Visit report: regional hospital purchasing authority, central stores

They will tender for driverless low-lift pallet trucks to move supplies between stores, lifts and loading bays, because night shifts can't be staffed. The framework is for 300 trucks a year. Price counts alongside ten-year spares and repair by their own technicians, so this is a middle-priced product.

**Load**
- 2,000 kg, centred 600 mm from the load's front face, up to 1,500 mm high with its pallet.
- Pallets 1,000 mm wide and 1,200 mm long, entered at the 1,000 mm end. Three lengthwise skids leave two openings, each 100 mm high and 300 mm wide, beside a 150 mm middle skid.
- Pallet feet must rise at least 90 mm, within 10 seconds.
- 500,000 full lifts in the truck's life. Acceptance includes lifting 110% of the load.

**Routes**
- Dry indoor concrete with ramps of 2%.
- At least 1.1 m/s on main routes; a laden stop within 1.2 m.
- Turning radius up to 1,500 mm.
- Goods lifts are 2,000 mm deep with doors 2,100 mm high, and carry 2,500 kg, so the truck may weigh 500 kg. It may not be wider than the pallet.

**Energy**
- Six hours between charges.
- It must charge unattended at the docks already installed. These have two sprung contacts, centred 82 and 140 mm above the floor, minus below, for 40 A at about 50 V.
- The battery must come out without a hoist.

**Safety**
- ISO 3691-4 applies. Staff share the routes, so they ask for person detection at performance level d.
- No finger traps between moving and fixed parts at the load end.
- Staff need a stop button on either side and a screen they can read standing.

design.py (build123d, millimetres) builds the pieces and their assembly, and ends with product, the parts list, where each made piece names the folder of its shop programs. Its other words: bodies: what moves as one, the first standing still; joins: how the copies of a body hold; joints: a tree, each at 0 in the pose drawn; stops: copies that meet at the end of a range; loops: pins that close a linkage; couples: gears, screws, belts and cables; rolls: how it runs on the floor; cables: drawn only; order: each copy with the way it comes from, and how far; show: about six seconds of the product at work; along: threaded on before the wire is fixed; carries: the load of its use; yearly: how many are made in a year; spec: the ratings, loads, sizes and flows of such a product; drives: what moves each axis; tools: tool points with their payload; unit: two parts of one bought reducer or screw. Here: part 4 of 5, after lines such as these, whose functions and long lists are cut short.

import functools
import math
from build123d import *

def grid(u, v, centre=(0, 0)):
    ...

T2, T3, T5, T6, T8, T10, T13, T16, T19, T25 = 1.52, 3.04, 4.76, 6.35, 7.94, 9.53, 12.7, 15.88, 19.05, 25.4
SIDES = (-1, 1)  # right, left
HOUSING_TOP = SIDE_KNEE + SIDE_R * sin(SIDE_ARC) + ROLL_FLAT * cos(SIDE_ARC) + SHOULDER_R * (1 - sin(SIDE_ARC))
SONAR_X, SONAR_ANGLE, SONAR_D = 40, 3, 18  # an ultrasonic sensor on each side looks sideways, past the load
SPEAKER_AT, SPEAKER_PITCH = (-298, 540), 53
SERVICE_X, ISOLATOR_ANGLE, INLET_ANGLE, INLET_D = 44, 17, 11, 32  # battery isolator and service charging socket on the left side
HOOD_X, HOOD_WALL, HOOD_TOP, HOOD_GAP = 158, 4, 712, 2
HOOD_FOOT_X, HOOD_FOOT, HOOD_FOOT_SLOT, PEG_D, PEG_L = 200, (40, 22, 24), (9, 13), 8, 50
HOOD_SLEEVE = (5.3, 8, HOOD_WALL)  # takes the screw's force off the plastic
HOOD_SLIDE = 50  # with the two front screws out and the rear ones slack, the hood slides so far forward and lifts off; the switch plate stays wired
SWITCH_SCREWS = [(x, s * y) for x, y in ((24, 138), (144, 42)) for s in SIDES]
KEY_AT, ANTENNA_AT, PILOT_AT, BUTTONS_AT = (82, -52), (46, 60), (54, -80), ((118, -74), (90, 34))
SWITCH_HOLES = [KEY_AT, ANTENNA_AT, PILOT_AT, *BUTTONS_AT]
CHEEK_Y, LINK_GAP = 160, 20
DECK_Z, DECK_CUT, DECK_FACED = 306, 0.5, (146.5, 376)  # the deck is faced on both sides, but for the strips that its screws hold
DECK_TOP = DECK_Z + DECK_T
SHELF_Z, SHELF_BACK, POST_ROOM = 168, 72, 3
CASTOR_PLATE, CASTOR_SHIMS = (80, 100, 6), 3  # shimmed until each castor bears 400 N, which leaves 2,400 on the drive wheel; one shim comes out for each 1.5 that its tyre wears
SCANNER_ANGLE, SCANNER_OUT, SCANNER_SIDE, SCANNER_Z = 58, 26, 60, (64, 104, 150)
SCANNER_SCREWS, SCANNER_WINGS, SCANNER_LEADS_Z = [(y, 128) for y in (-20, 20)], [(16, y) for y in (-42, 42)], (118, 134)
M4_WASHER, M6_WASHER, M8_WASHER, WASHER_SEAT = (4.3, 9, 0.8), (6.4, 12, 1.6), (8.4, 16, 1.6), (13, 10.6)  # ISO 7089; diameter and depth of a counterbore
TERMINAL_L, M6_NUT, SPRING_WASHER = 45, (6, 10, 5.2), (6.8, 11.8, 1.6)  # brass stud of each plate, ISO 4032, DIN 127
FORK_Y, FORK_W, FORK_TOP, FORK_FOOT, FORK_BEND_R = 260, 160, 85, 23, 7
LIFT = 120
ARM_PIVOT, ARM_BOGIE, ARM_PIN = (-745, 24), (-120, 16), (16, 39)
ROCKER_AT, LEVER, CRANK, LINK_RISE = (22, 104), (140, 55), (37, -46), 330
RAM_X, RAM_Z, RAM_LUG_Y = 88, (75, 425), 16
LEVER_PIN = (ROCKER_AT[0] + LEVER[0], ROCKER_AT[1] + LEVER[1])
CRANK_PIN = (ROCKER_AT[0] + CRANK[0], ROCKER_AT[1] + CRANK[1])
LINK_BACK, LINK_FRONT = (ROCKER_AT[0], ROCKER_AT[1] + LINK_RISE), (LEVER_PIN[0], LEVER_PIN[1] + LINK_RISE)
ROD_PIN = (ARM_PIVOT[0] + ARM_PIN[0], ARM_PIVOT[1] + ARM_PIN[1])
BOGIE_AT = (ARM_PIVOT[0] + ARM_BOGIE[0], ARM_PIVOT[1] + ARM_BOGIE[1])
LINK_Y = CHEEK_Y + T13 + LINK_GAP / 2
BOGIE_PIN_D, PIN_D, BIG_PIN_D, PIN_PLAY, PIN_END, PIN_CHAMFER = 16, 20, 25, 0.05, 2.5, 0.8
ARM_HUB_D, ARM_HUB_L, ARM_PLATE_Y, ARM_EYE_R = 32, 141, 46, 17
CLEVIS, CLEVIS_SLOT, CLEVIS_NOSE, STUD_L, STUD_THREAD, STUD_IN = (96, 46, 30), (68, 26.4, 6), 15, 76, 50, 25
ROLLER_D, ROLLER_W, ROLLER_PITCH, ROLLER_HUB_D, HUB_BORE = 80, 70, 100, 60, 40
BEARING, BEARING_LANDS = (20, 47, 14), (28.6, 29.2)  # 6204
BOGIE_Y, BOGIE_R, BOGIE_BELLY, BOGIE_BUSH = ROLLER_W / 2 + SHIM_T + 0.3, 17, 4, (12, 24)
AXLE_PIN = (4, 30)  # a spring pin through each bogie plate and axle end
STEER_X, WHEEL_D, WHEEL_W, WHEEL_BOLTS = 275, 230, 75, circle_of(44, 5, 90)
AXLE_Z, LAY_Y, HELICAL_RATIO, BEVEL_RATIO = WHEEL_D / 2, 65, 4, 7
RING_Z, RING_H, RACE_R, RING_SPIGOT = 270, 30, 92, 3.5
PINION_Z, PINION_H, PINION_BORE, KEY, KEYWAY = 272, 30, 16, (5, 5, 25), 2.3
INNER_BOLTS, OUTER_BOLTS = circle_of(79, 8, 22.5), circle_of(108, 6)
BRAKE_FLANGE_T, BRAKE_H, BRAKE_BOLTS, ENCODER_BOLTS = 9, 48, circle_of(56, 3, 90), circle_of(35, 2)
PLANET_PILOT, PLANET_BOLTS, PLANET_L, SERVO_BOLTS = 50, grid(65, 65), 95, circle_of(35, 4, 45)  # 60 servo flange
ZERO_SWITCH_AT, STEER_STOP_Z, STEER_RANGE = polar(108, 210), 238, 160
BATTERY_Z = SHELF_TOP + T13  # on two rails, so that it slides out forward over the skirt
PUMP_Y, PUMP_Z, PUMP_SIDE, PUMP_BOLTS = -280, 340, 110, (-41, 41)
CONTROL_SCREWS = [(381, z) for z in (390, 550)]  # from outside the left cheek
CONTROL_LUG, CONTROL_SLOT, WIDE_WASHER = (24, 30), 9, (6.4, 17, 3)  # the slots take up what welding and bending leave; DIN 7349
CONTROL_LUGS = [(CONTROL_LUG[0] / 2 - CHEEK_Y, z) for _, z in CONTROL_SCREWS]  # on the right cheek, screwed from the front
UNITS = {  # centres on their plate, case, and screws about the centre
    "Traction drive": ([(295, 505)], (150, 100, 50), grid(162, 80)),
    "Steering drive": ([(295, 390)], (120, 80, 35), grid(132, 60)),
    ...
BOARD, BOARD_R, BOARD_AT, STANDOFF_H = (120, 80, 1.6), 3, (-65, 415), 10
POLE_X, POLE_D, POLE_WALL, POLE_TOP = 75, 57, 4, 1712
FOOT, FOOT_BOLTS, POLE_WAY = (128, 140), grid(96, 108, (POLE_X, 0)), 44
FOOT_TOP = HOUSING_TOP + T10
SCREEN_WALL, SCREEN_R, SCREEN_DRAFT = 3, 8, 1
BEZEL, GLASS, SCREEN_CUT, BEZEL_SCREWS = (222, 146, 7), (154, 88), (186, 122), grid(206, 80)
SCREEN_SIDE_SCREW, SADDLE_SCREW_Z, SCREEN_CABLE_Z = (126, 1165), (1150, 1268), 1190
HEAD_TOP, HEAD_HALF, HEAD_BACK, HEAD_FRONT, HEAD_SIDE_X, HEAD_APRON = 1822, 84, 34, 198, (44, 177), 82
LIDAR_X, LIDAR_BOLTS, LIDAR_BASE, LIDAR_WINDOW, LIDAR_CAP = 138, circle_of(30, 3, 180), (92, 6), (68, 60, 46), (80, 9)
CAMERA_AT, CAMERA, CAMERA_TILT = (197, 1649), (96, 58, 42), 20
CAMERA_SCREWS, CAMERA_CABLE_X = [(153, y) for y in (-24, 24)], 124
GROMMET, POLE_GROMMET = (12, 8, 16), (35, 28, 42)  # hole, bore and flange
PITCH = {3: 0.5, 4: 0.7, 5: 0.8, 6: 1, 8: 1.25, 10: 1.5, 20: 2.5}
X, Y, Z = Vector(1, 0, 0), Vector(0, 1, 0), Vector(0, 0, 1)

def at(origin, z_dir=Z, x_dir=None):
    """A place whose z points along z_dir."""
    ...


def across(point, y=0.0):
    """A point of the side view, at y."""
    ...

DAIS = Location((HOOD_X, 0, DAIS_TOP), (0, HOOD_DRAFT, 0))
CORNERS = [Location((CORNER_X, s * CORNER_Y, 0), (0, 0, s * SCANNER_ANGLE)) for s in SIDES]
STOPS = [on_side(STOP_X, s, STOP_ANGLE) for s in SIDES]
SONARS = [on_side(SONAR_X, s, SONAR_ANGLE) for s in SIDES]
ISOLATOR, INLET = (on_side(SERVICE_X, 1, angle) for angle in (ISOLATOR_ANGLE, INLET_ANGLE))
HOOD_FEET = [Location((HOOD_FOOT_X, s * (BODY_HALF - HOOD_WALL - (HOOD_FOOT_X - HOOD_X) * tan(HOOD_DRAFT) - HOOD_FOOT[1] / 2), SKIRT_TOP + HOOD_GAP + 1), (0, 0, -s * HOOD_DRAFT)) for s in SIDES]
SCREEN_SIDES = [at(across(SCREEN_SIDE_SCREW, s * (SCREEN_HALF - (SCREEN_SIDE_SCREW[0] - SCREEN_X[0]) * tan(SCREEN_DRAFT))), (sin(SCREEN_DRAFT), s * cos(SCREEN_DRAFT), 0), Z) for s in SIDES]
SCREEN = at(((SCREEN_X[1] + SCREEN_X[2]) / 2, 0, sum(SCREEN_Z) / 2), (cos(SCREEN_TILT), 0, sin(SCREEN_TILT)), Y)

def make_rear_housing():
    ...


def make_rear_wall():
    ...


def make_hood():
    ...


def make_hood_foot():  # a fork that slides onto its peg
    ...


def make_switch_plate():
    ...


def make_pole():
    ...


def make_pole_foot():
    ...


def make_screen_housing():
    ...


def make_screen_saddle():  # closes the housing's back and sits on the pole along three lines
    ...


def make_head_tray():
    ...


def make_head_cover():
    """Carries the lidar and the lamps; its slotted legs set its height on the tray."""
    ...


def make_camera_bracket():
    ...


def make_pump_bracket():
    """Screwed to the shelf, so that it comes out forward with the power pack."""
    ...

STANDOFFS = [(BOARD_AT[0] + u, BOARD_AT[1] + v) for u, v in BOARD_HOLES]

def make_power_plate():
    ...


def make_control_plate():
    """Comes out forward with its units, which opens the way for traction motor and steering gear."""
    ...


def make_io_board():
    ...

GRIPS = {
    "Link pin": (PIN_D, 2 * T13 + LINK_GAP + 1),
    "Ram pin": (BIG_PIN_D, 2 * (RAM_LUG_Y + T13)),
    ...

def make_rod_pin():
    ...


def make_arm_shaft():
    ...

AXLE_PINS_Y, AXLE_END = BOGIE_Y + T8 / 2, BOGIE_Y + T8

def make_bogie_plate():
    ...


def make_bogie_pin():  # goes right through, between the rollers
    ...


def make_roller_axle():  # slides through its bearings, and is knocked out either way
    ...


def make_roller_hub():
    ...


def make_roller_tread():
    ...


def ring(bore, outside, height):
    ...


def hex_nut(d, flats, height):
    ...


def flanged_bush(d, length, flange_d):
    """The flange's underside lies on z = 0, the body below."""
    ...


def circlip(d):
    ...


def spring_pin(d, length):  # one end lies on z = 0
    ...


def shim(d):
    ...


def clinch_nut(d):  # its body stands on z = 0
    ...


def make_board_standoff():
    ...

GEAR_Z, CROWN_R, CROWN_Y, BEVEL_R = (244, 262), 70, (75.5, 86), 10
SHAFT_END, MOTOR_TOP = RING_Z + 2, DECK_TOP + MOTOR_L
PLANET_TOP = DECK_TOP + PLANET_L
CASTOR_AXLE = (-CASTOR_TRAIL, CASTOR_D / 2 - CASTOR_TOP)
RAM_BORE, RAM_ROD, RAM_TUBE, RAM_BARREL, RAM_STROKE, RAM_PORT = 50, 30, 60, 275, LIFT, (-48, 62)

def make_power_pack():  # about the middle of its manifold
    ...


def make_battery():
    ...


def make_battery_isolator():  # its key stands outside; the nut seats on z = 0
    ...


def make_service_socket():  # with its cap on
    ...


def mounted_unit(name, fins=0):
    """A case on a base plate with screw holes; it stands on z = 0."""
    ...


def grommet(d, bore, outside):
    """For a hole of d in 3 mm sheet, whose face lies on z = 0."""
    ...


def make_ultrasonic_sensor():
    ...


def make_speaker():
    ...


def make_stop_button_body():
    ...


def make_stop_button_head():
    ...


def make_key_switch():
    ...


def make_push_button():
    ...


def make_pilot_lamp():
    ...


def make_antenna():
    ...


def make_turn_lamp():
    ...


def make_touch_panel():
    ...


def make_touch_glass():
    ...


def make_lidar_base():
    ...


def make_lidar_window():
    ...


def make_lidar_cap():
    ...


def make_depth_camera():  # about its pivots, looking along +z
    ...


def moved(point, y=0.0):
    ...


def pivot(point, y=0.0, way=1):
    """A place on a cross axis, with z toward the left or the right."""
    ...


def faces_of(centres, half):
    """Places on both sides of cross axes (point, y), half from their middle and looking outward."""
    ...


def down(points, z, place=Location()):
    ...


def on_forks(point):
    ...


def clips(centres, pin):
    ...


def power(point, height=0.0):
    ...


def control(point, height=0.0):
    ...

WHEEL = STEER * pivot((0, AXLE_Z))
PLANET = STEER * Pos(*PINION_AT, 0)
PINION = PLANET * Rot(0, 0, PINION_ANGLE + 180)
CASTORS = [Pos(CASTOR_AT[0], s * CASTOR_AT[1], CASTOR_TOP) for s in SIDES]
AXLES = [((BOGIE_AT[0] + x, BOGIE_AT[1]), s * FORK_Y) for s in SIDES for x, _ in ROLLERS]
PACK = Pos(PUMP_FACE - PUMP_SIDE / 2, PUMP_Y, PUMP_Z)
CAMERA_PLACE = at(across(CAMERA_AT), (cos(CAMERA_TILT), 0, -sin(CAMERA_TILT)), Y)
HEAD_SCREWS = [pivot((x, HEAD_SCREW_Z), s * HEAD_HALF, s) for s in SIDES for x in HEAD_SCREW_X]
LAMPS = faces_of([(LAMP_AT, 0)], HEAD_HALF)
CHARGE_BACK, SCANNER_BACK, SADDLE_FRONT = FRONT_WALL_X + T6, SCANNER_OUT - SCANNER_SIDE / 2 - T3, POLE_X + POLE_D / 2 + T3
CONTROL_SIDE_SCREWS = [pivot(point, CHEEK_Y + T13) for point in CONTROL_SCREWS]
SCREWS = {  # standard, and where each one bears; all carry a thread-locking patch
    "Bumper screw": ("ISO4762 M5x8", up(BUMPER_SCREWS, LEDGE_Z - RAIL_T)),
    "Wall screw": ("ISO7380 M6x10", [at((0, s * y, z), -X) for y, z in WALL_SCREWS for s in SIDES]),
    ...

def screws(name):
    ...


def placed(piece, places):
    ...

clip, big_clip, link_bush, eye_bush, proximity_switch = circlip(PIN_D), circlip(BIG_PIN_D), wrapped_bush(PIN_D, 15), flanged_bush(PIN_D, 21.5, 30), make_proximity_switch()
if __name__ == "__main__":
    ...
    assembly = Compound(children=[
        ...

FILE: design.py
        *placed(flanged_bush(BOGIE_PIN_D, *BOGIE_BUSH), [pivot(point, y + k * ARM_PLATE_Y, -k) for point, y in on_forks(BOGIE_AT) for k in SIDES]),  # Bogie bush
        *placed(make_rod_pin(), [pivot(*centre) for centre in on_forks(ROD_PIN)]),  # Rod pin
        *placed(clip, clips(on_forks(ROD_PIN), "Rod pin")),  # Rod circlip
        *placed(make_arm_shaft(), [pivot(*centre) for centre in on_forks(ARM_PIVOT)]),  # Arm shaft
        *placed(clip, clips(on_forks(ARM_PIVOT), "Arm shaft")),  # Arm circlip
        *placed(make_bogie_plate(), [moved(point, y + k * AXLE_PINS_Y) for point, y in on_forks(BOGIE_AT) for k in SIDES]),  # Bogie plate
        *placed(make_bogie_pin(), [pivot(*centre) for centre in on_forks(BOGIE_AT)]),  # Bogie pin
        *placed(circlip(BOGIE_PIN_D), clips(on_forks(BOGIE_AT), "Bogie pin")),  # Bogie circlip
        *placed(make_roller_axle(), [pivot(*centre) for centre in AXLES]),  # Roller axle

        *placed(spring_pin(*AXLE_PIN), [moved((x, z + AXLE_PIN[1] / 2), y + k * AXLE_PINS_Y) for (x, z), y in AXLES for k in SIDES]),  # Axle spring pin
        *placed(shim(PIN_D), faces_of(AXLES, ROLLER_W / 2)),  # Shim ring
        *placed(ring(BEARING[0], BEARING_LANDS[0], BEARING[2]), faces_of(AXLES, ROLLER_W / 2 - BEARING[2])),  # Bearing inner ring
        *placed(ring(BEARING_LANDS[1], *BEARING[1:]), faces_of(AXLES, ROLLER_W / 2 - BEARING[2])),  # Bearing outer ring
        *placed(make_roller_hub(), [pivot(*centre) for centre in AXLES]),  # Roller hub
        *placed(make_roller_tread(), [pivot(*centre) for centre in AXLES]),  # Roller tread
        PACK * make_power_pack(),  # Power pack-1
        Location() * make_pump_bracket(),  # Pump bracket-1
        Pos(0, 0, BATTERY_Z) * make_battery(),  # Battery-1
        Pos(0, -CHEEK_Y - T13 - T6 / 2, 0) * make_power_plate(),  # Power plate-1
        power(UNITS["Traction drive"][0][0]) * mounted_unit("Traction drive", fins=9),  # Traction drive-1
        power(UNITS["Steering drive"][0][0]) * mounted_unit("Steering drive", fins=7),  # Steering drive-1
        power(UNITS["Fuse block"][0][0]) * mounted_unit("Fuse block"),  # Fuse block-1
        *placed(mounted_unit("Contactor"), [power(point) for point in UNITS["Contactor"][0]]),  # Contactor
        Location() * make_control_plate(),  # Control plate-1
        *placed(clinch_nut(6), [pivot(point, CHEEK_Y - T5, -1) for point in CONTROL_SCREWS]),  # Control plate nut
        *placed(ring(*M6_WASHER), CONTROL_SIDE_SCREWS),  # Control plate washer
        *placed(ring(*WIDE_WASHER), [control(point) for point in CONTROL_LUGS]),  # Lug washer
        control(UNITS["Navigation computer"][0][0]) * mounted_unit("Navigation computer", fins=9),  # Navigation computer-1
        control(UNITS["Converter"][0][0]) * mounted_unit("Converter", fins=4),  # Converter-1
        control(UNITS["Safety controller"][0][0]) * mounted_unit("Safety controller"),  # Safety controller-1
        *placed(make_board_standoff(), [control(point) for point in STANDOFFS]),  # Board standoff
        control(BOARD_AT, STANDOFF_H) * make_io_board(),  # IO board-1
        Location() * make_rear_housing(),  # Rear housing-1
        Location() * make_rear_wall(),  # Rear wall-1
        *placed(make_stop_button_body(), STOPS),  # Stop button
        *placed(make_stop_button_head(), STOPS),  # Stop button head
        *placed(make_ultrasonic_sensor(), SONARS),  # Ultrasonic sensor
        *placed(hex_nut(SONAR_D, 22, 4), [place * Pos(0, 0, -T3 - 4.09) for place in SONARS]),  # Sensor nut
        at((T3, *SPEAKER_AT), -X) * make_speaker(),  # Speaker-1
        ISOLATOR * make_battery_isolator(),  # Battery isolator-1
        INLET * make_service_socket(),  # Service socket-1
        INLET * Pos(0, 0, -T3 - 5.27) * hex_nut(INLET_D, 38, 5),  # Socket nut-1
        Location() * make_hood(),  # Hood-1
        *placed(make_hood_foot(), HOOD_FEET),  # Hood foot
        *placed(spring_pin(PEG_D, PEG_L), [foot * Pos(0, 0, SHELF_Z + PEG_L - foot.position.Z) for foot in HOOD_FEET]),  # Hood peg
        *placed(ring(*HOOD_SLEEVE), down(SWITCH_SCREWS, -HOOD_WALL, DAIS)),  # Hood sleeve
        DAIS * make_switch_plate(),  # Switch plate-1
        DAIS * Pos(*KEY_AT, T3) * make_key_switch(),  # Key switch-1
        DAIS * Pos(*ANTENNA_AT, T3) * make_antenna(),  # Antenna-1
        DAIS * Pos(*PILOT_AT, T3) * make_pilot_lamp(),  # Pilot lamp-1
        *placed(make_push_button(), down(BUTTONS_AT, T3, DAIS)),  # Push button
        Pos(0, 0, HOUSING_TOP) * make_pole_foot(),  # Pole foot-1
        *placed(ring(10.5, 20, 2), down(FOOT_BOLTS, FOOT_TOP)),  # Foot washer
        Pos(POLE_X, 0, 0) * make_pole(),  # Pole-1
        Location() * make_screen_saddle(),  # Screen saddle-1
        Location() * make_screen_housing(),  # Screen housing-1
        SCREEN * make_touch_panel(),  # Touch panel-1
        SCREEN * make_touch_glass(),  # Touch glass-1
        Location() * make_head_tray(),  # Head tray-1
        Location() * make_head_cover(),  # Head cover-1
        *placed(ring(*M6_WASHER), HEAD_SCREWS),  # Head washer
        *placed(clinch_nut(6), [place * at((0, 0, -2 * T3), -Z) for place in HEAD_SCREWS]),  # Head nut
        *placed(clinch_nut(5), down(CAMERA_SCREWS, POLE_TOP + T3)),  # Camera bracket nut
        *placed(clinch_nut(4), [place * at((0, 0, -SCREEN_WALL - T3), -Z) for place in SCREEN_SIDES]),  # Screen nut
        Pos(POLE_X, 0, POLE_TOP + T3) * grommet(*POLE_GROMMET),  # Pole grommet-1
        Pos(CAMERA_CABLE_X, 0, POLE_TOP + T3) * grommet(*GROMMET),  # Camera grommet-1
        at((SADDLE_FRONT, 0, SCREEN_CABLE_Z), X) * grommet(*GROMMET),  # Screen grommet-1
        *placed(make_turn_lamp(), LAMPS),  # Turn lamp
        *placed(hex_nut(22, 26, 5), [place * Pos(0, 0, -T3 - 5) for place in (*[stop * Pos(0, 0, -0.12) for stop in STOPS], *LAMPS, *down(SWITCH_HOLES, T3, DAIS))] + [ISOLATOR]),  # Panel nut
        Pos(LIDAR_X, 0, HEAD_TOP) * make_lidar_base(),  # Navigation lidar-1
        Pos(LIDAR_X, 0, HEAD_TOP + LIDAR_BASE[1] + 2) * make_lidar_window(),  # Navigation lidar window-1
        Pos(LIDAR_X, 0, HEAD_TOP + LIDAR_BASE[1] + 2 + LIDAR_WINDOW[2]) * make_lidar_cap(),  # Navigation lidar cap-1
        Location() * make_camera_bracket(),  # Camera bracket-1
        CAMERA_PLACE * make_depth_camera(),  # Depth camera-1
        *screws("Bumper screw"),  # Bumper screw
        *screws("Wall screw"),  # Wall screw
        *screws("Speaker screw"),  # Speaker screw
        *screws("Switch plate screw"),  # Switch plate screw
        *screws("Contact screw"),  # Contact screw
        *screws("Block screw"),  # Block screw
        *screws("Front wall screw"),  # Front wall screw
        *screws("Scanner screw"),  # Scanner screw
        *screws("Scanner bracket screw"),  # Scanner bracket screw
        *screws("Castor screw"),  # Castor screw
        *screws("Wheel bolt"),  # Wheel bolt
        *screws("Gearbox screw"),  # Gearbox screw
        *screws("Deck screw"),  # Deck screw
        *screws("Slewing ring screw"),  # Slewing ring screw
        *screws("Traction motor screw"),  # Traction motor screw
        *screws("Brake screw"),  # Brake screw
        *screws("Encoder screw"),  # Encoder screw
        *screws("Steering gearbox screw"),  # Steering gearbox screw
        *screws("Steering motor screw"),  # Steering motor screw
        *screws("Pinion screw, thread lock"),  # Pinion screw, thread lock
        *screws("Power pack screw"),  # Power pack screw
        *screws("Pump bracket screw"),  # Pump bracket screw
        *screws("Clip screw"),  # Clip screw
        *screws("Battery screw"),  # Battery screw
        *screws("Power plate screw"),  # Power plate screw
        *screws("Control plate screw"),  # Control plate screw
        *screws("Lug screw"),  # Lug screw
        *screws("Power unit screw, thread lock"),  # Power unit screw, thread lock
        *screws("Control unit screw"),  # Control unit screw
        *screws("Board screw"),  # Board screw
        *screws("Junction box screw"),  # Junction box screw
        *screws("Cover screw"),  # Cover screw
        *screws("Foot bolt"),  # Foot bolt
        *screws("Saddle screw"),  # Saddle screw
        *screws("Bezel screw"),  # Bezel screw
        *screws("Screen screw"),  # Screen screw
        *screws("Head screw"),  # Head screw
        *screws("Tray screw"),  # Tray screw
        *screws("Lidar screw"),  # Lidar screw
        *screws("Camera bracket screw"),  # Camera bracket screw
        *screws("Camera screw"),  # Camera screw
    ])


# ---- The product


def each(name, count=None, first=1, step=1):
    return [f"{name}-{first + k * step}" for k in range(count or len(SCREWS[name][1]))]


def hand(side, counts):
    """The copies on one side, 0 right or 1 left."""
    return [copy for name, count in counts.items() for copy in each(name, count, side * count + 1)]


def made(material, finish, *names):
    return {name: {"folder": name.lower().replace(" ", "_"), "material": material, "finish": finish} for name in names}


def unit(bought, material, finish, parts, **more):
    """A bought unit, with the grams of each of its parts."""
    return {name: {"bought": bought, "material": material, "finish": finish, "grams": grams, **more} for name, grams in parts.items()}


def tapped(d, starts, way, depth, male=False, pitch=None):
    return [{"male": male, "d": d, "pitch": pitch or PITCH[d], "from": list(start), "to": list(Vector(start) + way * depth)} for start in starts]


def level(points, z):
    return [(x, y, z) for x, y in points]


GREY, BLUE, DARK, STEEL, BRIGHT = "#4a4e55 paint", "#0a86c8 paint", "#1c1d20 plastic", "blackened steel", "zinc steel"
S355, LINED = "structural steel S355", "mild steel strip with sintered bronze and PTFE lining"
DRIVE_FRAME = (
    "Base plate", "Bulkhead", "Steering stop", "Ram lug", "Cheek", "Deck pad", "Drive deck", "Front wall", "Link post", "Post cap", "Post spacer", "Slot liner",
    "Right shelf", "Left shelf", "Battery rail", "Corner plate", "Skirt", "Bumper ledge", "Pole seat", "Hood bracket",
)
FORK_FRAME = ("Heel wall", "Load guard", "Right fork", "Left fork", "Heel cheek", "Lower cross rib", "Upper cross rib", "Link rib", "Ram rib", "Fork tip")
LINKAGE = ("Rocker tube", "Rocker lever", "Rocker crank", "Guide link", "Rod eye", "Push rod", "Rod stud", "Arm hub", "Arm plate", "Bogie plate")
SHEET = ("Rear housing", "Rear wall", "Scanner bracket", "Pole foot", "Pole", "Screen saddle", "Head tray", "Head cover", "Camera bracket")
WHEEL_GEARBOX = "helical bevel wheel gearbox 28:1 in oil, 186 spigot, floating input coupling, tapered roller bearings, lip seals, 1,120 kg wheel load"
STEERING_GEARBOX = "planetary gearbox 35:1, 80 flange, keyed 16 shaft, 60 N m"
SLEWING_RING = "sealed four-point ball slewing ring 184, hardened outside gear, module 2, 123 teeth"
CASTOR = "sprung swivel castor 100 x 36, polyurethane tyre, 50 N/mm over 20 of travel, 450 kg on its stop"
BUMPER = "bumper: safety contact strip 33 x 20, EPDM on its carrier rail, 8.2 kOhm"
SCANNER = "safety-related 2D laser scanner 60 x 60 x 86, 270 deg, switched fields, PL b, Ethernet, 24 V 4 W"
LIDAR = "navigation lidar 360 deg, Ethernet, 24 V 6 W"
STOP = "emergency stop button 22 mm, latching, two normally closed contacts, 24 V"
PANEL = "touch panel 7 inch, 24 V 8 W"
BARREL = tapped(22, [(0, 0, 0)], -Z, 14, True, 1.5)
WHEEL_NAME = "drive wheel 230 x 75, polyurethane on cast iron, 1,120 kg"
ROLLER = "pallet truck load roller 80 x 70, cast polyurethane bonded on steel, two 6204-2RS C3 ball bearings, 550 kg"
BRAKE = "spring-applied brake 16 N m, 24 V 30 W, with steel friction flange, spring-return hand release and release microswitch"
STEERING_MOTOR = "servo motor 48 V 400 W, 3000 rpm, 1.27 N m, 60 flange, with two-channel absolute safety encoder"

PIECES = {
    **made(S355, GREY, *DRIVE_FRAME, *FORK_FRAME, "Pump bracket", "Fork cover"),
    **made(S355, "#26282c paint", *LINKAGE),
    **made("mild steel S235", GREY, *SHEET),
    **made("mild steel S235", "#26282c paint", "Switch plate"),
    **made("alloy steel 42CrMo4", "steel", *GRIPS, "Roller axle"),
    **made("hardened shaft steel", "steel", "Rocker shaft"),
    **made("alloy steel 42CrMo4", STEEL, "Steering pinion"),
    **made("steel C45", STEEL, "Clevis"),
    **made("ABS", BLUE, "Hood"),
    **made("ABS", DARK, "Hood foot"),
    **made("ABS", "#4a4e55 plastic", "Screen housing"),
    **made("phenolic laminate", "#2f7a4a plastic", "Charging block"),
    **made("brass C360", "brass", "Charging plate"),
    **made("aluminium 6063-T6", GREY, "Right wiring cover", "Left wiring cover"),
    **made("aluminium 5052-H32", "aluminium", "Power plate", "Control plate"),
    **made("FR4", "green plastic", "IO board"),
    **made(S355, GREY, "Control plate lug"),
    **made("galvanised steel DX51D", BRIGHT, "Castor shim", "Fork spacer"),
    **made("acetal (POM)", DARK, "Terminal cover"),
    **{name: {"bought": standard} for name, (standard, _) in SCREWS.items()},
    "Foot washer": {"bought": "ISO7089 M10"},
    "Head washer": {"bought": "ISO7089 M6"},
    "Contact washer": {"bought": "ISO7089 M6"},
    "Lock nut": {"bought": "ISO4035 M20"},
    "Clip washer": {"bought": "ISO7089 M4"},
    "Front wall washer": {"bought": "ISO7089 M4"},
    "Castor washer": {"bought": "ISO7089 M8"},
    "Control plate washer": {"bought": "ISO7089 M6"},
    "Control plate nut": {"bought": "CLINCH M6"},
    "Head nut": {"bought": "CLINCH M6"},
    "Camera bracket nut": {"bought": "CLINCH M5"},
    "Screen nut": {"bought": "CLINCH M4"},
    **unit(ROLLER, "steel", STEEL, {"Roller hub": 760}),
    **unit(ROLLER, "cast polyurethane", "#f08a1e plastic", {"Roller tread": 185}),
    **unit(ROLLER, "bearing steel 100Cr6", "steel", {"Bearing inner ring": 36, "Bearing outer ring": 70}),
    **unit("shim ring 20 x 28 x 1, steel, DIN 988", "steel", "steel", dict.fromkeys(("Shim ring", "Link shim", "Arm shim"), 2.4)),
    **unit("shim ring 35 x 45 x 1, steel, DIN 988", "steel", "steel", {"Rocker shim": 4.9}),
    **unit("threaded stud DIN 976 M6 x 45, brass", "brass", "brass", {"Terminal stud": 9}, threads=tapped(6, [(0, 0, 0)], -Z, TERMINAL_L, True)),
    **unit("hexagon nut ISO 4032 M6, brass", "brass", "brass", {"Terminal nut": 2.6}, threads=tapped(6, [(0, 0, 0)], Z, M6_NUT[2])),
    **unit("bare ring terminal 10 mm2, M6", "copper, tinned", "tin", {"Cable lug": 3.6}),
    **unit("spring lock washer M6, DIN 127 B, 6.1 x 11.8 x 1.6", "zinc steel", BRIGHT, {"Spring washer": 0.9}),
    **unit("large or penny washer M5, 20 x 1.2, zinc steel", "steel", BRIGHT, {"Pinion washer": 2.8}),
    **unit("heavy washer DIN 7349 M6, 17 x 3, zinc steel", "steel", BRIGHT, {"Lug washer": 4.6}),
    **unit("parallel key DIN6885 A 5 x 5 x 25, steel C45", "steel C45", "steel", {"Pinion key": 4.7}),
    **unit("shaft circlip DIN 471 20 x 1.2, groove 19 x 1.3", "spring steel", STEEL, dict.fromkeys(("Link circlip", "Clevis circlip", "Rod circlip", "Arm circlip"), 1.3), flexible=True),
    **unit("shaft circlip DIN 471 16 x 1, groove 15.2 x 1.1", "spring steel", STEEL, {"Bogie circlip": 0.8}, flexible=True),
    **unit("shaft circlip DIN 471 25 x 1.2, groove 23.9 x 1.3", "spring steel", STEEL, {"Ram circlip": 1.8}, flexible=True),
    **unit("slotted spring pin ISO 8752 4 x 30, heavy duty, 11.24 kN", "spring steel", STEEL, {"Axle spring pin": 1.8}),
    **unit("slotted spring pin ISO 8752 8 x 50, heavy duty, 42.76 kN", "spring steel", STEEL, {"Hood peg": 11.2, "Rocker spring pin": 11.2}),
    **unit("round spacer M5 x 4, bore 5.3, outside 8, steel", "steel", BRIGHT, {"Hood sleeve": 0.9}),
    **unit("flanged composite bush 35 x 39 x 26, flange 47", LINED, "tin-plated steel", {"Rocker bush": 53.4}),
    **unit("flanged composite bush 20 x 23 x 21.5, flange 30", LINED, "tin-plated steel", {"Eye bush": 19.6, "Arm bush": 19.6}),
    **unit("flanged composite bush 16 x 18 x 12, flange 24", LINED, "tin-plated steel", {"Bogie bush": 6.3}),
    **unit("wrapped composite bush 20 x 23 x 15", LINED, "tin-plated steel", {"Lever bush": 11.4, "Link bush": 11.4}),
    **unit("wrapped composite bush 20 x 23 x 25", LINED, "tin-plated steel", {"Crank bush": 19}),
    **unit("male-female hexagon standoff M3 x 10 + 6, 5.5 across flats, brass", "brass", "brass", {"Board standoff": 2.2}, threads=tapped(3, [(0, 0, -0.75)], -Z, 5.25, True) + tapped(3, [(0, 0, STANDOFF_H)], -Z, 6)),
    **unit(BUMPER, "aluminium", GREY, {"Bumper rail": 260}),
    **unit(BUMPER, "rubber EPDM", "#35383d rubber", {"Bumper strip": 800}),
    **unit(CASTOR, "steel", BRIGHT, {"Castor plate": 630, "Castor fork": 1000}),
    **unit(CASTOR, "polyurethane on steel", "#f08a1e plastic", {"Castor wheel": 950}),
    **unit(SLEWING_RING, "alloy steel 42CrMo4", "steel", {"Slewing ring inner race": 5260}, threads=tapped(8, level(INNER_BOLTS, DECK_Z), -Z, 22)),
    **unit(SLEWING_RING, "alloy steel 42CrMo4", "steel", {"Slewing ring gear": 4460}),
    **unit(WHEEL_GEARBOX, "ductile iron", "#26282c paint", {"Wheel gearbox case": 12500}, threads=tapped(8, level(OUTER_BOLTS, RING_Z), -Z, 16)),
    **unit(WHEEL_GEARBOX, "case-hardening steel 16MnCr5", "steel", {"Wheel gearbox input": 230, "Wheel gearbox coupling": 90, "Wheel gearbox layshaft": 1420}),
    **unit(WHEEL_GEARBOX, "case-hardening steel 16MnCr5", "steel", {"Wheel gearbox output": 3600}, threads=tapped(10, level(WHEEL_BOLTS, 7), Z, 16.5)),
    **unit(WHEEL_NAME, "cast iron", "#26282c paint", {"Drive wheel centre": 5000}),
    **unit(WHEEL_NAME, "polyurethane", "#b4471e plastic", {"Drive tyre": 1250}),
    **unit("servo motor 48 V 1570 W, 3000 rpm, 5 N m, 130 flange", "aluminium and electrical steel", DARK, {"Traction motor stator": 7200}, threads=tapped(6, level(BRAKE_BOLTS, MOTOR_TOP), -Z, 16)),
    **unit("servo motor 48 V 1570 W, 3000 rpm, 5 N m, 130 flange", "steel", "steel", {"Traction motor rotor": 3100}),
    **unit(BRAKE, "steel", BRIGHT, {"Brake body": 2900}, threads=tapped(4, level(ENCODER_BOLTS, BRAKE_H), -Z, 10)),
    **unit(BRAKE, "steel", "steel", {"Brake disc": 350, "Brake flange": 810}),
    **unit("two-channel incremental safety encoder 2500 lines, PL d, two outputs, 5 V", "aluminium", DARK, {"Traction encoder": 120}),
    **unit(STEERING_GEARBOX, "steel", "aluminium", {"Steering gearbox case": 1500}, threads=tapped(5, level(SERVO_BOLTS, PLANET_TOP), -Z, 14)),
    **unit(STEERING_GEARBOX, "steel", "steel", {"Steering gearbox output": 590}, threads=tapped(5, [(0, 0, PINION_Z + 0.5)], Z, 14)),
    **unit(STEERING_GEARBOX, "steel", "steel", {"Steering gearbox input": 130}),
    **unit(STEERING_MOTOR, "aluminium and electrical steel", DARK, {"Steering motor stator": 1050}),
    **unit(STEERING_MOTOR, "steel", "steel", {"Steering motor rotor": 380}),
    **unit("inductive proximity switch M12 x 1, flush, range 2 mm, PNP, 24 V", "brass", "nickel", {"Steering zero switch": 25}, threads=tapped(12, [(0, 0, 0)], -Z, 38, True, 1)),
    **unit("inductive proximity switch M12 x 1, flush, range 4 mm, PNP, 24 V", "brass", "nickel", {"Lift switch": 25}, threads=tapped(12, [(0, 0, 0)], -Z, 38, True, 1)),
    **unit("diffuse photoelectric sensor M12 x 1, 24 V, normally closed, with test input", "brass", "nickel", {"Tip photo sensor": 25, "Pallet switch": 25}, threads=tapped(12, [(0, 0, 0)], -Z, 38, True, 1)),
    **unit(f"hydraulic cylinder, single-acting, {RAM_BORE} bore, {RAM_ROD} rod, {RAM_STROKE} stroke, 160 bar", "steel", "#26282c paint", {"Cylinder barrel": 3300}),
    **unit(f"hydraulic cylinder, single-acting, {RAM_BORE} bore, {RAM_ROD} rod, {RAM_STROKE} stroke, 160 bar", "steel", "chrome", {"Cylinder rod": 2200}),
    **unit("hydraulic power pack 48 V 800 W, 0.6 mL gear pump, 1 L tank, check and lowering valves, relief valve set to 140 bar", "aluminium and steel", "aluminium", {"Power pack": 9500}, threads=tapped(10, [(PUMP_SIDE / 2, y, 0) for y in PUMP_BOLTS], -X, 22)),
    **unit("lithium iron phosphate battery 51.2 V 50 Ah, with protection, thermistor, plug and two handles", "steel case", "#26282c paint", {"Battery": 27000}),
    **unit("battery isolator switch 22 mm with key, 60 V 150 A", "PA6-GF30", "#c0281e plastic", {"Battery isolator": 130}, threads=tapped(22, [(0, 0, 12)], -Z, 15, True, 1.5)),
    **unit("touch-safe charging socket 32 mm with cap, 2 poles and pilot contact, 60 V 50 A", "PA6-GF30", DARK, {"Service socket": 70}, threads=tapped(INLET_D, [(0, 0, 0)], -Z, 14, True, 1.5)),
    **unit("panel nut M32 x 1.5, hexagon 38, 5 thick", "PA6-GF30", DARK, {"Socket nut": 3}, threads=tapped(INLET_D, [(0, 0, 0)], Z, 5, pitch=1.5)),
    **unit("servo drive 48 V 40 A, 100 A peak, with safe torque off, pre-charge circuit and 24 V logic input", "aluminium", DARK, {"Traction drive": 1100}),
    **unit("servo drive 48 V 12 A, 36 A peak, with safe torque off", "aluminium", DARK, {"Steering drive": 500}),
    **unit("fuse block 80 V: main fuse 100 A, branch fuses 50 A, 50 A, 40 A, 20 A and 6 A", "PBT", DARK, {"Fuse block": 280}),
    **unit("contactor 100 A 80 V with mirror contact, coil 24 V 4 W", "PBT", DARK, {"Contactor": 300}),
    **unit("fanless navigation computer with Ethernet switch, CAN and amplifier, 24 V 35 W", "aluminium", "aluminium", {"Navigation computer": 900}),
    **unit("fused DC-DC converter 48 V to 24 V, 10 A", "aluminium", "aluminium", {"Converter": 380}),
    **unit("two-channel safety controller with speed and angle monitor, two-pole 2 A outputs and an isolated 60 V input, PL d, 24 V 6 W", "PC", "#e8c81e plastic", {"Safety controller": 420}),
    **unit("sensor junction box, four M8 ports, 24 V", "PBT", DARK, {"Junction box": 110}),
    **unit(SCANNER, "PC", DARK, {"Safety scanner": 210}, threads=tapped(4, [(SCANNER_OUT - SCANNER_SIDE / 2, y, z) for y, z in SCANNER_SCREWS], X, 8)),
    **unit(SCANNER, "PC", "#101012 plastic", {"Safety scanner window": 40}),
    **unit(STOP, "PA6", "#d8d8d2 plastic", {"Stop button": 45}, threads=BARREL),
    **unit(STOP, "PA6", "#f0602a plastic", {"Stop button head": 20}),
    **unit("ultrasonic safety sensor M18, PL d, 24 V", "PBT", "#4a4e55 plastic", {"Ultrasonic sensor": 25}, threads=tapped(SONAR_D, [(0, 0, 0)], -Z, 36, True, 1)),
    **unit("loudspeaker 8 Ohm 10 W, 66 square", "steel", DARK, {"Speaker": 160}, threads=tapped(4, level(grid(SPEAKER_PITCH, SPEAKER_PITCH), 0), -Z, 5)),
    **unit("key switch 22 mm, 60 V 6 A", "zinc", "chrome", {"Key switch": 70}, threads=BARREL),
    **unit("push button 22 mm, 24 V", "stainless steel 304", "stainless steel", {"Push button": 40}, threads=BARREL),
    **unit("pilot lamp 22 mm, 24 V 0.5 W", "PC", "#d8d8d2 plastic", {"Pilot lamp": 15}, threads=BARREL),
    **unit("Wi-Fi antenna, panel mount 22 mm", "ASA", "#b9bcc0 plastic", {"Antenna": 35}, threads=BARREL),
    **unit("LED turn lamp 60, amber, 24 V 2 W", "PC", "#f26a22 plastic", {"Turn lamp": 60}, threads=BARREL),
    **unit("panel nut M22 x 1.5, hexagon 26, 5 thick", "PA6-GF30", DARK, {"Panel nut": 1.4}, threads=tapped(22, [(0, 0, 0)], Z, 5, pitch=1.5)),
    **unit("rubber grommet for a 12 mm hole, 12 x 8, 3 mm panel", "rubber", "black rubber", {"Camera grommet": 1, "Screen grommet": 1}),
    **unit("cable grommet for a 35 hole, bore 28, 3 panel", "rubber", "black rubber", {"Pole grommet": 5.5}),
    **unit("nylon P-clip 5 mm, 10 wide, M4, black", "PA6", "black plastic", {"Loop clip": 0.6}, flexible=True),
    **unit("nylon P-clip 6 mm, 10 wide, M4, black", "PA6", "black plastic", {"Lead clip": 0.65}, flexible=True),
    **unit("sensor lock nut M12 x 1, hexagon 17, 4 thick", "brass", "nickel", {"Switch nut": 4.5}, threads=tapped(12, [(0, 0, 0)], Z, 4, pitch=1)),
    **unit("sensor nut M18 x 1, hexagon 22, 4 thick", "PA6-GF30", DARK, {"Sensor nut": 0.9}, threads=tapped(SONAR_D, [(0, 0, 0)], Z, 4, pitch=1)),
    **unit(PANEL, "PC-ABS", "#2b2d31 plastic", {"Touch panel": 620}, threads=tapped(4, level(BEZEL_SCREWS, 0), Z, 6)),
    **unit(PANEL, "glass", "#08080a plastic", {"Touch glass": 50}),
    **unit(LIDAR, "aluminium", "#2b2d31 paint", {"Navigation lidar": 220}, threads=tapped(4, level(LIDAR_BOLTS, 0), Z, 7)),
    **unit(LIDAR, "PC", "#e8283c plastic", {"Navigation lidar window": 200}),
    **unit(LIDAR, "aluminium", GREY, {"Navigation lidar cap": 60}),
    **unit("stereo depth camera, Ethernet, 24 V 5 W", "aluminium", "#2b2d31 paint", {"Depth camera": 300}, threads=[t for s in SIDES for t in tapped(6, [(s * CAMERA[0] / 2, 0, 0)], X * -s, 12)]),
}
for name in ("Foot bolt", "Head screw", "Tray screw"):
    PIECES[name]["finish"] = BRIGHT
PIECES["Rod stud"]["threads"] = tapped(20, [(0, 0, STUD_L)], -Z, STUD_THREAD, True)
PIECES["Clevis"]["threads"] = tapped(20, [(-CLEVIS[0], 0, 0)], X, CLEVIS[0] - CLEVIS_SLOT[0])

HANDS = list(enumerate(("right", "left")))
ROLLER_NAMES = [f"{side} {end} roller" for _, side in HANDS for end in ("rear", "front")]
BODIES = {
    "drive frame": ["Base plate-1"],
    "barrel": ["Cylinder barrel-1"],
    "ram": ["Cylinder rod-1"],
    "rocker": ["Rocker tube-1", *[copy for name in ("lever", "crank", "bush", "shim") for copy in each(f"Rocker {name}", 2)], *each("Lever bush", 2), *each("Link shim", 4), *each("Crank bush", 2)],
    "fork frame": [
        "Heel wall-1", "Load guard-1", "Right fork-1", "Left fork-1", *each("Heel cheek", 2), "Lower cross rib-1", "Upper cross rib-1", *each("Link rib", 4), *each("Ram rib", 2),
        *each("Fork tip", 2), *each("Tip photo sensor", 2), "Right wiring cover-1", "Left wiring cover-1", *each("Fork spacer", 2), *each("Fork cover", 2), *each("Cover screw"),
        "Pallet switch-1", *each("Switch nut", 3, 4), "Junction box-1", *each("Junction box screw"), "Rocker shaft-1", *each("Rocker spring pin", 2),
        *each("Link pin", 2, 5), *each("Link circlip", 4, 9), "Ram pin-2", *each("Ram circlip", 2, 3), *each("Arm shaft", 2), *each("Arm shim", 4, 5), *each("Arm circlip", 4),
    ],
    **{f"{side} link": [f"Guide link-{k + 1}", *each("Link bush", 2, k + 1, 2), *each("Link shim", 2, 2 * k + 5), *each("Link shim", 2, 2 * k + 9)] for k, side in HANDS},
    **{f"{side} rod": hand(k, {"Rod eye": 1, "Push rod": 1, "Rod stud": 1, "Lock nut": 1, "Clevis": 1, "Eye bush": 2, "Clevis pin": 1, "Clevis circlip": 2}) for k, side in HANDS},
    **{f"{side} arm": hand(k, {"Arm hub": 1, "Arm plate": 2, "Arm bush": 2, "Arm shim": 2, "Bogie bush": 2, "Rod pin": 1, "Rod circlip": 2}) for k, side in HANDS},
    **{f"{side} bogie": hand(k, {"Bogie plate": 2, "Bogie pin": 1, "Bogie circlip": 2, "Roller axle": 2, "Axle spring pin": 4, "Shim ring": 4, "Bearing inner ring": 4}) for k, side in HANDS},
    **{name: hand(k, {"Roller hub": 1, "Roller tread": 1, "Bearing outer ring": 2}) for k, name in enumerate(ROLLER_NAMES)},
    **{f"{side} castor {part}": [f"Castor {part}-{k + 1}"] for k, side in HANDS for part in ("fork", "wheel")},
    "steering head": ["Wheel gearbox case-1", "Slewing ring gear-1", *each("Gearbox screw")],
    "drive wheel": ["Wheel gearbox output-1", "Drive wheel centre-1", "Drive tyre-1", *each("Wheel bolt")],
    "layshaft": ["Wheel gearbox layshaft-1"],
    "traction rotor": ["Traction motor rotor-1", "Wheel gearbox input-1", "Wheel gearbox coupling-1", "Brake disc-1"],
    "pinion": ["Steering gearbox output-1", "Pinion key-1", "Steering pinion-1", "Pinion washer-1", "Pinion screw, thread lock-1"],
    "steering rotor": ["Steering motor rotor-1", "Steering gearbox input-1"],
}


def joined(how, first, *others):
    return [[first, other, how] for other in others]


def paired(how, firsts, seconds):
    """Each of firsts to its equal share of seconds."""
    share = len(seconds) // len(firsts)
    return [[firsts[k // share], second, how] for k, second in enumerate(seconds)]


SHELVES, FORKS = ["Right shelf-1", "Left shelf-1"], ["Right fork-1", "Left fork-1"]
JOINS = [
    *joined("weld", "Base plate-1", "Bulkhead-1", "Front wall-1", "Skirt-1", *[copy for name in ("Cheek", "Ram lug", "Link post", "Slot liner", "Corner plate") for copy in each(name, 2)]),
    *joined("weld", "Bulkhead-1", "Steering stop-1", *each("Ram lug", 2), *each("Deck pad", 2)),
    *[join for cheek in each("Cheek", 2) for join in joined("weld", cheek, "Bulkhead-1", "Front wall-1", "Pole seat-1")],
    *paired("weld", each("Cheek", 2) * 2, each("Deck pad", 4)),
    *[join for name in ("Cheek", "Link post") for other in ("Post cap", "Post spacer") for join in paired("weld", each(name, 2), each(other, 2))],
    *paired("weld", each("Cheek", 2), SHELVES),
    *joined("weld", "Cheek-1", *each("Control plate lug", 2)),
    *joined("weld", "Left shelf-1", *each("Battery rail", 2)),
    *joined("weld", "Skirt-1", "Bumper ledge-1", *SHELVES, *each("Corner plate", 2)),
    *joined("weld", "Pole seat-1", "Hood bracket-1"),
    *joined("weld", "Heel wall-1", *FORKS, "Load guard-1", "Lower cross rib-1", *each("Heel cheek", 2), *each("Link rib", 4), *each("Ram rib", 2)),
    *joined("weld", "Load guard-1", "Upper cross rib-1", *each("Heel cheek", 2), *each("Link rib", 4), *each("Ram rib", 2)),
    *joined("weld", "Lower cross rib-1", *each("Heel cheek", 2), *each("Link rib", 4), *each("Ram rib", 2)),
    *joined("weld", "Upper cross rib-1", *each("Link rib", 4), *each("Ram rib", 2)),
    *paired("weld", FORKS, each("Fork tip", 2)),
    *joined("weld", "Rocker tube-1", *each("Rocker lever", 2), *each("Rocker crank", 2)),  # MAG fillets of 7, all round on both sides
    *[join for name in ("Rod eye", "Rod stud") for join in paired("weld", each("Push rod", 2), each(name, 2))],
    *paired("weld", each("Arm hub", 2), each("Arm plate", 4)),  # MAG, right through from both bevels under fillets of 4; the ends are filled and ground into the hub
    *joined("weld", "Rear housing-1", "Rear wall-1"),
    *joined("weld", "Pole-1", "Pole foot-1", "Head tray-1"),
    *joined("glue", "Bumper rail-1", "Bumper strip-1"),  # these two come bonded from their makers
    *joined("glue", "Touch panel-1", "Touch glass-1"),
    *joined("glue", "Hood-1", *each("Hood foot", 2)),  # ABS cement
    *joined("glue", "Hood-1", *each("Hood sleeve", 2, 3)),
    *paired("solder", each("Charging plate", 2), each("Terminal stud", 2)),
    *paired("press", SHELVES, each("Hood peg", 2)),
    *joined("press", "Head tray-1", *each("Head nut", 4), *each("Camera bracket nut", 2)),
    *joined("press", "Screen saddle-1", *each("Screen nut", 2)),
    *joined("press", "Control plate-1", *each("Control plate nut", 2)),
    *joined("press", "Rocker tube-1", *each("Rocker bush", 2)),
    *paired("press", each("Rocker lever", 2), each("Lever bush", 2)),
    *paired("press", each("Rocker crank", 2), each("Crank bush", 2)),
    *paired("press", each("Guide link", 2) * 2, each("Link bush", 4)),
    *paired("press", each("Rod eye", 2), each("Eye bush", 4)),
    *paired("press", each("Arm hub", 2), each("Arm bush", 4)),
    *paired("press", each("Arm plate", 4), each("Bogie bush", 4)),
    *paired("press", each("Roller axle", 4), each("Axle spring pin", 8)),
    *joined("snap", "Head tray-1", "Pole grommet-1", "Camera grommet-1"),
    *joined("snap", "Screen saddle-1", "Screen grommet-1"),
    *joined("press", "Rocker shaft-1", *each("Rocker spring pin", 2)),
    *joined("press", "Steering gearbox output-1", "Pinion key-1"),
    *[join for name, clip, count in (("Link pin", "Link", 6), ("Ram pin", "Ram", 2), ("Clevis pin", "Clevis", 2), ("Rod pin", "Rod", 2), ("Arm shaft", "Arm", 2), ("Bogie pin", "Bogie", 2)) for join in paired("snap", each(name, count), each(f"{clip} circlip", 2 * count))],
]


def hinge(name, on, moves, place, axis=Y, **more):
    return {"name": name, "type": "hinge", "on": on, "moves": moves, "at": list(place), "axis": list(axis), **more}


def loop(first, second, place):
    return {"between": [first, second], "at": list(place), "axis": list(Y)}

# What moves inside a bought unit (buttons, keys, scanners, lidar, valves, castor springs, the brake's release) and what is set with a tool and locked
# (the rods' length, the head's height, the camera's tilt) has no joint
JOINTS = [
    hinge("steering", "drive frame", "steering head", (STEER_X, 0, RING_Z + RING_H / 2), Z, range=[-STEER_RANGE, STEER_RANGE]),  # the controller's range; the dog meets its stop at 173
    hinge("traction", "steering head", "drive wheel", WHEEL.position),
    hinge("layshaft", "steering head", "layshaft", (STEER_X, LAY_Y, GEAR_Z[0]), Z),
    hinge("traction rotor", "steering head", "traction rotor", (STEER_X, 0, DECK_TOP), Z),  # it has bearings in the fixed motor too, on the same axis
    hinge("pinion", "drive frame", "pinion", PLANET.position + Z * DECK_TOP, Z),
    hinge("steering rotor", "drive frame", "steering rotor", PLANET.position + Z * PLANET_TOP, Z),
    hinge("cylinder swing", "drive frame", "barrel", (RAM_X, 0, RAM_Z[0])),
    {"name": "lift", "type": "slide", "on": "barrel", "moves": "ram", "at": [RAM_X, 0, RAM_Z[0] + RAM_BARREL], "axis": list(Z), "range": [0, LIFT]},
    hinge("rocker", "drive frame", "rocker", across(LEVER_PIN)),
    hinge("rocker shaft", "rocker", "fork frame", across(ROCKER_AT)),
    *[hinge(f"{side} link", "drive frame", f"{side} link", across(LINK_FRONT, SIDES[k] * LINK_Y)) for k, side in HANDS],
    *[hinge(f"{side} rod", "rocker", f"{side} rod", across(CRANK_PIN, SIDES[k] * FORK_Y)) for k, side in HANDS],
    *[hinge(f"{side} arm", "fork frame", f"{side} arm", across(ARM_PIVOT, SIDES[k] * FORK_Y)) for k, side in HANDS],
    # The floor keeps a bogie level at every lift. Lowered, it can rock by 7 degrees before a roller meets the fork's cover, as on a sill of 13, and the arms clear
    # the floor by only 8; only its swing under raised forks is listed, for the floor is flat
    *[hinge(f"{side} bogie", f"{side} arm", f"{side} bogie", across(BOGIE_AT, SIDES[k] * FORK_Y), range=[0, 80], after={"lift": LIFT}, holds_by="load") for k, side in HANDS],
    *[hinge(name, f"{name.split()[0]} bogie", name, across(*centre)) for name, centre in zip(ROLLER_NAMES, AXLES)],
    *[hinge(f"{side} castor swivel", "drive frame", f"{side} castor fork", CASTORS[k].position - Z * 14, Z) for k, side in HANDS],
    *[hinge(f"{side} castor wheel", f"{side} castor fork", f"{side} castor wheel", CASTORS[k].position + across(CASTOR_AXLE)) for k, side in HANDS],
]
LOOPS = [
    loop("ram", "fork frame", (RAM_X, 0, RAM_Z[1])),
    *[loop(f"{side} link", "fork frame", across(LINK_BACK, SIDES[k] * LINK_Y)) for k, side in HANDS],
    *[loop(f"{side} rod", f"{side} arm", across(ROD_PIN, SIDES[k] * FORK_Y)) for k, side in HANDS],
]


def put(way, travel, *copies):
    """One step for each copy, or list of copies that go in together."""
    return [{"put": [copy] if isinstance(copy, str) else copy, "from": list(way), "travel": travel} for copy in copies]


def led(path, *copies):
    return [{"put": [copy] if isinstance(copy, str) else copy, "path": [list(move) for move in path]} for copy in copies]


def group(name, first, *steps):
    return [{"group": name, "steps": [{"put": [first] if isinstance(first, str) else first}, *[step for more in steps for step in more]]}]


def pair(travel, copies, inward=False):
    """Copies that come in turn from the right and from the left."""
    return [step for k, copy in enumerate(copies) for step in put(Y * SIDES[(k + inward) % 2], travel, copy)]


def screwed(name, travel=70, *leave):
    """Screws come along their own axes, after the moves leave; those that point the same way go in one step."""
    ways = {}
    for copy, place in zip(each(name), SCREWS[name][1]):
        ways.setdefault(tuple(round(c, 6) for c in Plane(place).z_dir), []).append(copy)
    return [step for way, copies in ways.items() for step in (led([Vector(way) * travel, *leave], copies) if leave else put(way, travel, copies))]


def roller(k):
    return hand(k, {"Roller hub": 1, "Roller tread": 1, "Bearing inner ring": 2, "Bearing outer ring": 2})


def running_gear(k, side):
    """A bogie in its arm, with the push rod pinned on."""

    def own(name, count=2):
        return hand(k, {name: count})

    plates, pins, shims = own("Bogie plate"), own("Axle spring pin", 4), own("Shim ring", 4)
    return [
        *group(f"{side} bogie", plates[0], put(Y, 20, own("Roller axle")), put(Z, 60, pins[::2]), put(Y, 90, shims[::2], roller(2 * k), roller(2 * k + 1), shims[1::2], plates[1]), put(Z, 60, pins[1::2])),
        *group(f"{side} rod", own("Push rod", 1), put(-X, 20, own("Rod eye", 1)), put(X, 20, own("Rod stud", 1)), pair(30, own("Eye bush")), put(X, 60, own("Lock nut", 1), own("Clevis", 1))),
        *group(f"{side} gear", own("Arm hub", 1), pair(50, own("Arm plate")), pair(30, own("Arm bush")), led([Y * 20, Z * 60], own("Bogie bush")[0]), led([Y * -20, Z * 60], own("Bogie bush")[1]),
               put(Z, 100, f"@{side} bogie"), put(Y, 150, own("Bogie pin", 1)), pair(40, own("Bogie circlip")), put(Z, 60, f"@{side} rod"), put(Y, 150, own("Rod pin", 1)), pair(40, own("Rod circlip"))),
    ]


def pinned(pin, clip, k, side, out, leave):
    """A pin that comes from side, after the move leave, and its two circlips."""
    return [*led([Y * side * out, *leave], f"{pin}-{k}"), *[step for s, copy in zip(SIDES, each(clip, 2, 2 * k - 1)) for step in led([Y * s * 8, *leave], copy)]]


def scanner(k):
    back = Plane(CORNERS[k]).x_dir * -1
    return group(f"scanner {k + 1}", hand(k, {"Safety scanner": 1, "Safety scanner window": 1}), put(back, 60, f"Scanner bracket-{k + 1}"), put(back, 30, hand(k, {"Scanner screw": 2})))


# Each side of the drive frame, and the bulkhead with its lugs, is welded and reamed on the bench, where a reamer reaches its holes.
# Two ground bars through the reamed holes then hold the sides in line while the frame is welded up, and a jig plate holds the deck's pads level.
# Welding, reaming and coating have no step, nor have cables and hose, which are laid before their covers go on
ORDER = [
    {"put": ["Base plate-1"]},
    *group("bulkhead", "Bulkhead-1", put(X, 30, "Steering stop-1"), put(-X, 30, each("Ram lug", 2))),
    *[step for k, side in HANDS for step in group(f"{side} side", f"Cheek-{k + 1}", put(Y * SIDES[k], 50, *hand(k, {"Post spacer": 1, "Link post": 1, "Post cap": 1})))],
    *put(Z, 400, "@bulkhead", "Front wall-1"), *pair(300, ["@right side", "@left side"]), *put(Z, 450, each("Deck pad", 4)), *put(X, 100, each("Control plate lug", 2)),
    *pair(300, each("Slot liner", 2)), *pair(300, SHELVES), *put(Z, 50, each("Battery rail", 2)),
    *put(-X, 50, each("Corner plate", 2)), *put(X, 500, "Skirt-1", "Bumper ledge-1"), *put(Z, 50, "Pole seat-1", "Hood bracket-1"), *put(Z, 60, each("Hood peg", 2)),
    *led([Z * 10, X * 350], "Drive deck-1"), *screwed("Deck screw", 130, X * 350),
    *led([Y * 60, X * -200], each("Lift switch", 2), each("Switch nut", 2, 2)),
    *led([Z * 60, X * 300], "Steering zero switch-1", "Switch nut-1", "Loop clip-1", "Clip washer-1"), *screwed("Clip screw", 70, X * 300),
    *led([Z * 60, X * -200], ["Cylinder barrel-1", "Cylinder rod-1"]),
    *pinned("Ram pin", "Ram circlip", 1, 1, 80, [X * -200]),
    *running_gear(0, "right"), *running_gear(1, "left"),
    *group("rocker", "Rocker tube-1", pair(150, each("Rocker lever", 2)), pair(60, each("Rocker crank", 2)), *[pair(150, each(name, 2)) for name in ("Rocker bush", "Lever bush", "Crank bush")]),
    *[step for k, side in HANDS for step in group(f"{side} link", f"Guide link-{k + 1}", put(Y, 30, each("Link bush", 2, k + 1, 2)))],
    *group(
        "fork frame", "Heel wall-1", put(-X, 50, FORKS, each("Fork tip", 2), "Load guard-1"), put(X, 150, "Lower cross rib-1", each("Heel cheek", 2), each("Link rib", 4), each("Ram rib", 2), "Upper cross rib-1", "Junction box-1", "Pallet switch-1", "Switch nut-6"), screwed("Junction box screw", 150),
        put(-Z, 100, "@right gear", "@left gear", each("Arm shim", 4)), pair(200, each("Arm shaft", 2)), pair(20, each("Arm shim", 4, 5)), pair(20, each("Arm circlip", 4)),
        put(X, 150, "@rocker", each("Rocker shim", 2), "@right link", "@left link", each("Link shim", 4, 9)), put(Y, 700, "Rocker shaft-1"), put(-Z, 120, each("Rocker spring pin", 2)),
        *[pinned("Clevis pin", "Clevis circlip", k + 1, SIDES[k], 70, [Z * -100]) for k in (0, 1)],
        *[pinned("Link pin", "Link circlip", k + 5, SIDES[k], 70, [Z * -40, X * 200]) for k in (0, 1)],
        put(-X, 60, each("Tip photo sensor", 2)), led([X * 45, Z * -60], each("Switch nut", 2, 4)), pair(50, ["Right wiring cover-1", "Left wiring cover-1"], inward=True),
        put(Z, 60, each("Fork spacer", 2), each("Fork cover", 2)), screwed("Cover screw"),
    ),
    *put(-X, 300, "@fork frame"),
    *pinned("Ram pin", "Ram circlip", 2, 1, 80, [X * 60, Z * 60, X * 400]),
    *led([Z * 60, X * 300], each("Link shim", 4)), *put(X, 300, each("Link shim", 4, 5)),
    *[step for k in (0, 1) for step in pinned("Link pin", "Link circlip", k + 1, -SIDES[k], 60, [Z * 60])],
    *[step for k in (0, 1) for step in pinned("Link pin", "Link circlip", k + 3, SIDES[k], 60, [X * 400])],
    *[step for k in (1, 2) for step in group(f"charging plate {k}", f"Charging plate-{k}", put(-X, 20, f"Terminal stud-{k}"))],
    *group("charging contact", "Charging block-1", put(X, 70, "@charging plate 1", "@charging plate 2"), put(-X, 30, each("Contact washer", 4)), screwed("Contact screw"),
           put(-X, 30, each("Terminal nut", 2), each("Cable lug", 2), each("Spring washer", 2), each("Terminal nut", 2, 3))),
    *put(X, 80, "@charging contact", each("Contact washer", 2, 5)), *screwed("Block screw"),
    *led([X * -60, Z * -200], "Terminal cover-1"), *[step for k in (0, 1) for step in led([X * -145, Y * SIDES[k] * -30, Z * -200], f"Lead clip-{k + 1}")],
    *led([X * -145, Z * -200], each("Front wall washer", 4)), *screwed("Front wall screw", 140, Z * -200),
    *put(-Z, 200, *each("Castor shim", 2 * CASTOR_SHIMS), *[hand(k, {"Castor plate": 1, "Castor fork": 1, "Castor wheel": 1}) for k in (0, 1)], each("Castor washer", 8)), *screwed("Castor screw", 200),
    *group("drive unit", [f"Wheel gearbox {part}-1" for part in ("case", "input", "coupling", "layshaft", "output")], put(-Y, 200, ["Drive wheel centre-1", "Drive tyre-1"]), screwed("Wheel bolt", 150),
           put(Z, 60, ["Slewing ring inner race-1", "Slewing ring gear-1"]), screwed("Gearbox screw")),
    *put(-Z, 350, "@drive unit"), *screwed("Slewing ring screw"),
    *group("steering gear", [f"Steering gearbox {part}-1" for part in ("case", "input", "output")], put(Plane(PINION).x_dir, 60, "Pinion key-1"), put(-Z, 50, "Steering pinion-1", "Pinion washer-1"), screwed("Pinion screw, thread lock"),
           put(Z, 50, ["Steering motor stator-1", "Steering motor rotor-1"]), screwed("Steering motor screw", 150)),
    *led([Z * 75, X * 350], "@steering gear"), *screwed("Steering gearbox screw", 240, X * 400),
    *group("traction motor", ["Traction motor stator-1", "Traction motor rotor-1"], put(Z, 70, ["Brake flange-1", "Brake body-1", "Brake disc-1"]), screwed("Brake screw"), put(Z, 30, "Traction encoder-1"), screwed("Encoder screw")),
    *led([Z * 60, X * 300], "@traction motor"), *screwed("Traction motor screw", 290, X * 300),
    *scanner(0), *scanner(1), *put(Z, 700, "@scanner 1", "@scanner 2"), *screwed("Scanner bracket screw"),
    *put(-Z, 80, ["Bumper rail-1", "Bumper strip-1"]), *screwed("Bumper screw"),
    *group("power plate", "Power plate-1", put(-Y, 80, ["Traction drive-1", "Steering drive-1", "Fuse block-1", *each("Contactor", 3)]), screwed("Power unit screw, thread lock")),
    *led([Y * -20, Z * 600], "@power plate"), *screwed("Power plate screw"),
    *group("control plate", "Control plate-1", put(-Y, 20, each("Control plate nut", 2)),
           put(X, 150, ["Navigation computer-1", "Converter-1", "Safety controller-1", *each("Board standoff", 4)], "IO board-1"), screwed("Control unit screw"), screwed("Board screw")),
    *put(X, 150, "@control plate", each("Lug washer", 2)), *put(Y, 30, each("Control plate washer", 2)), *screwed("Control plate screw"), *screwed("Lug screw"),
    *group("rear housing", "Rear housing-1", put(-X, 30, "Rear wall-1"), put(X, 200, "Speaker-1"), screwed("Speaker screw"),
           *[put(Plane(SONARS[k]).z_dir, 60, f"Ultrasonic sensor-{k + 1}") + put(Plane(SONARS[k]).z_dir * -1, 200, f"Sensor nut-{k + 1}") for k in (0, 1)],
           *[put(Plane(STOPS[k]).z_dir, 60, hand(k, {"Stop button": 1, "Stop button head": 1})) + put(Plane(STOPS[k]).z_dir * -1, 200, f"Panel nut-{k + 1}") for k in (0, 1)],
           put(Plane(ISOLATOR).z_dir * -1, 200, "Battery isolator-1"), put(Plane(ISOLATOR).z_dir, 60, "Panel nut-10"), put(Plane(INLET).z_dir, 60, "Service socket-1"), put(Plane(INLET).z_dir * -1, 200, "Socket nut-1")),
    *put(Z, 750, "@rear housing"), *screwed("Wall screw"),
    *group("power pack", "Power pack-1", put(X, 30, "Pump bracket-1"), screwed("Power pack screw")),
    *led([Z * 12, Y * -26, X * 420], "@power pack"), *screwed("Pump bracket screw", 400),
    *put(X, 420, "Battery-1"), *screwed("Battery screw", 400),
    *group("switch plate", "Switch plate-1", put(Plane(DAIS).z_dir, 50, ["Key switch-1", "Antenna-1", "Pilot lamp-1", *each("Push button", 2)]), put(Plane(DAIS).z_dir * -1, 50, each("Panel nut", 5, 5))),
    *put(Plane(DAIS).z_dir, 60, each("Hood sleeve", 2), "@switch plate", each("Switch plate screw", 2)),
    *group("hood", "Hood-1", put(-Z, 60, each("Hood foot", 2)), put(Plane(DAIS).z_dir, 20, each("Hood sleeve", 2, 3))),
    *led([Plane(DAIS).x_dir * HOOD_SLIDE, Z * 600], "@hood"), *put(Plane(DAIS).z_dir, 60, each("Switch plate screw", 2, 3)),
    *group("screen", "Screen housing-1", put(Plane(SCREEN).z_dir, 50, ["Touch panel-1", "Touch glass-1"]), screwed("Bezel screw", 20)),
    *group("head", "Head cover-1", pair(40, each("Turn lamp", 2)), *[led([Y * -SIDES[k] * 30, Z * -150], f"Panel nut-{k + 3}") for k in (0, 1)], put(Z, 30, [f"Navigation lidar{part}-1" for part in ("", " window", " cap")]), screwed("Lidar screw", 200)),
    *group("tray", "Head tray-1", put(Z, 120, each("Camera bracket nut", 2)), *[led([Y * -s * 10, Z * 120], hand(k, {"Head nut": 2})) for k, s in enumerate(SIDES)]),
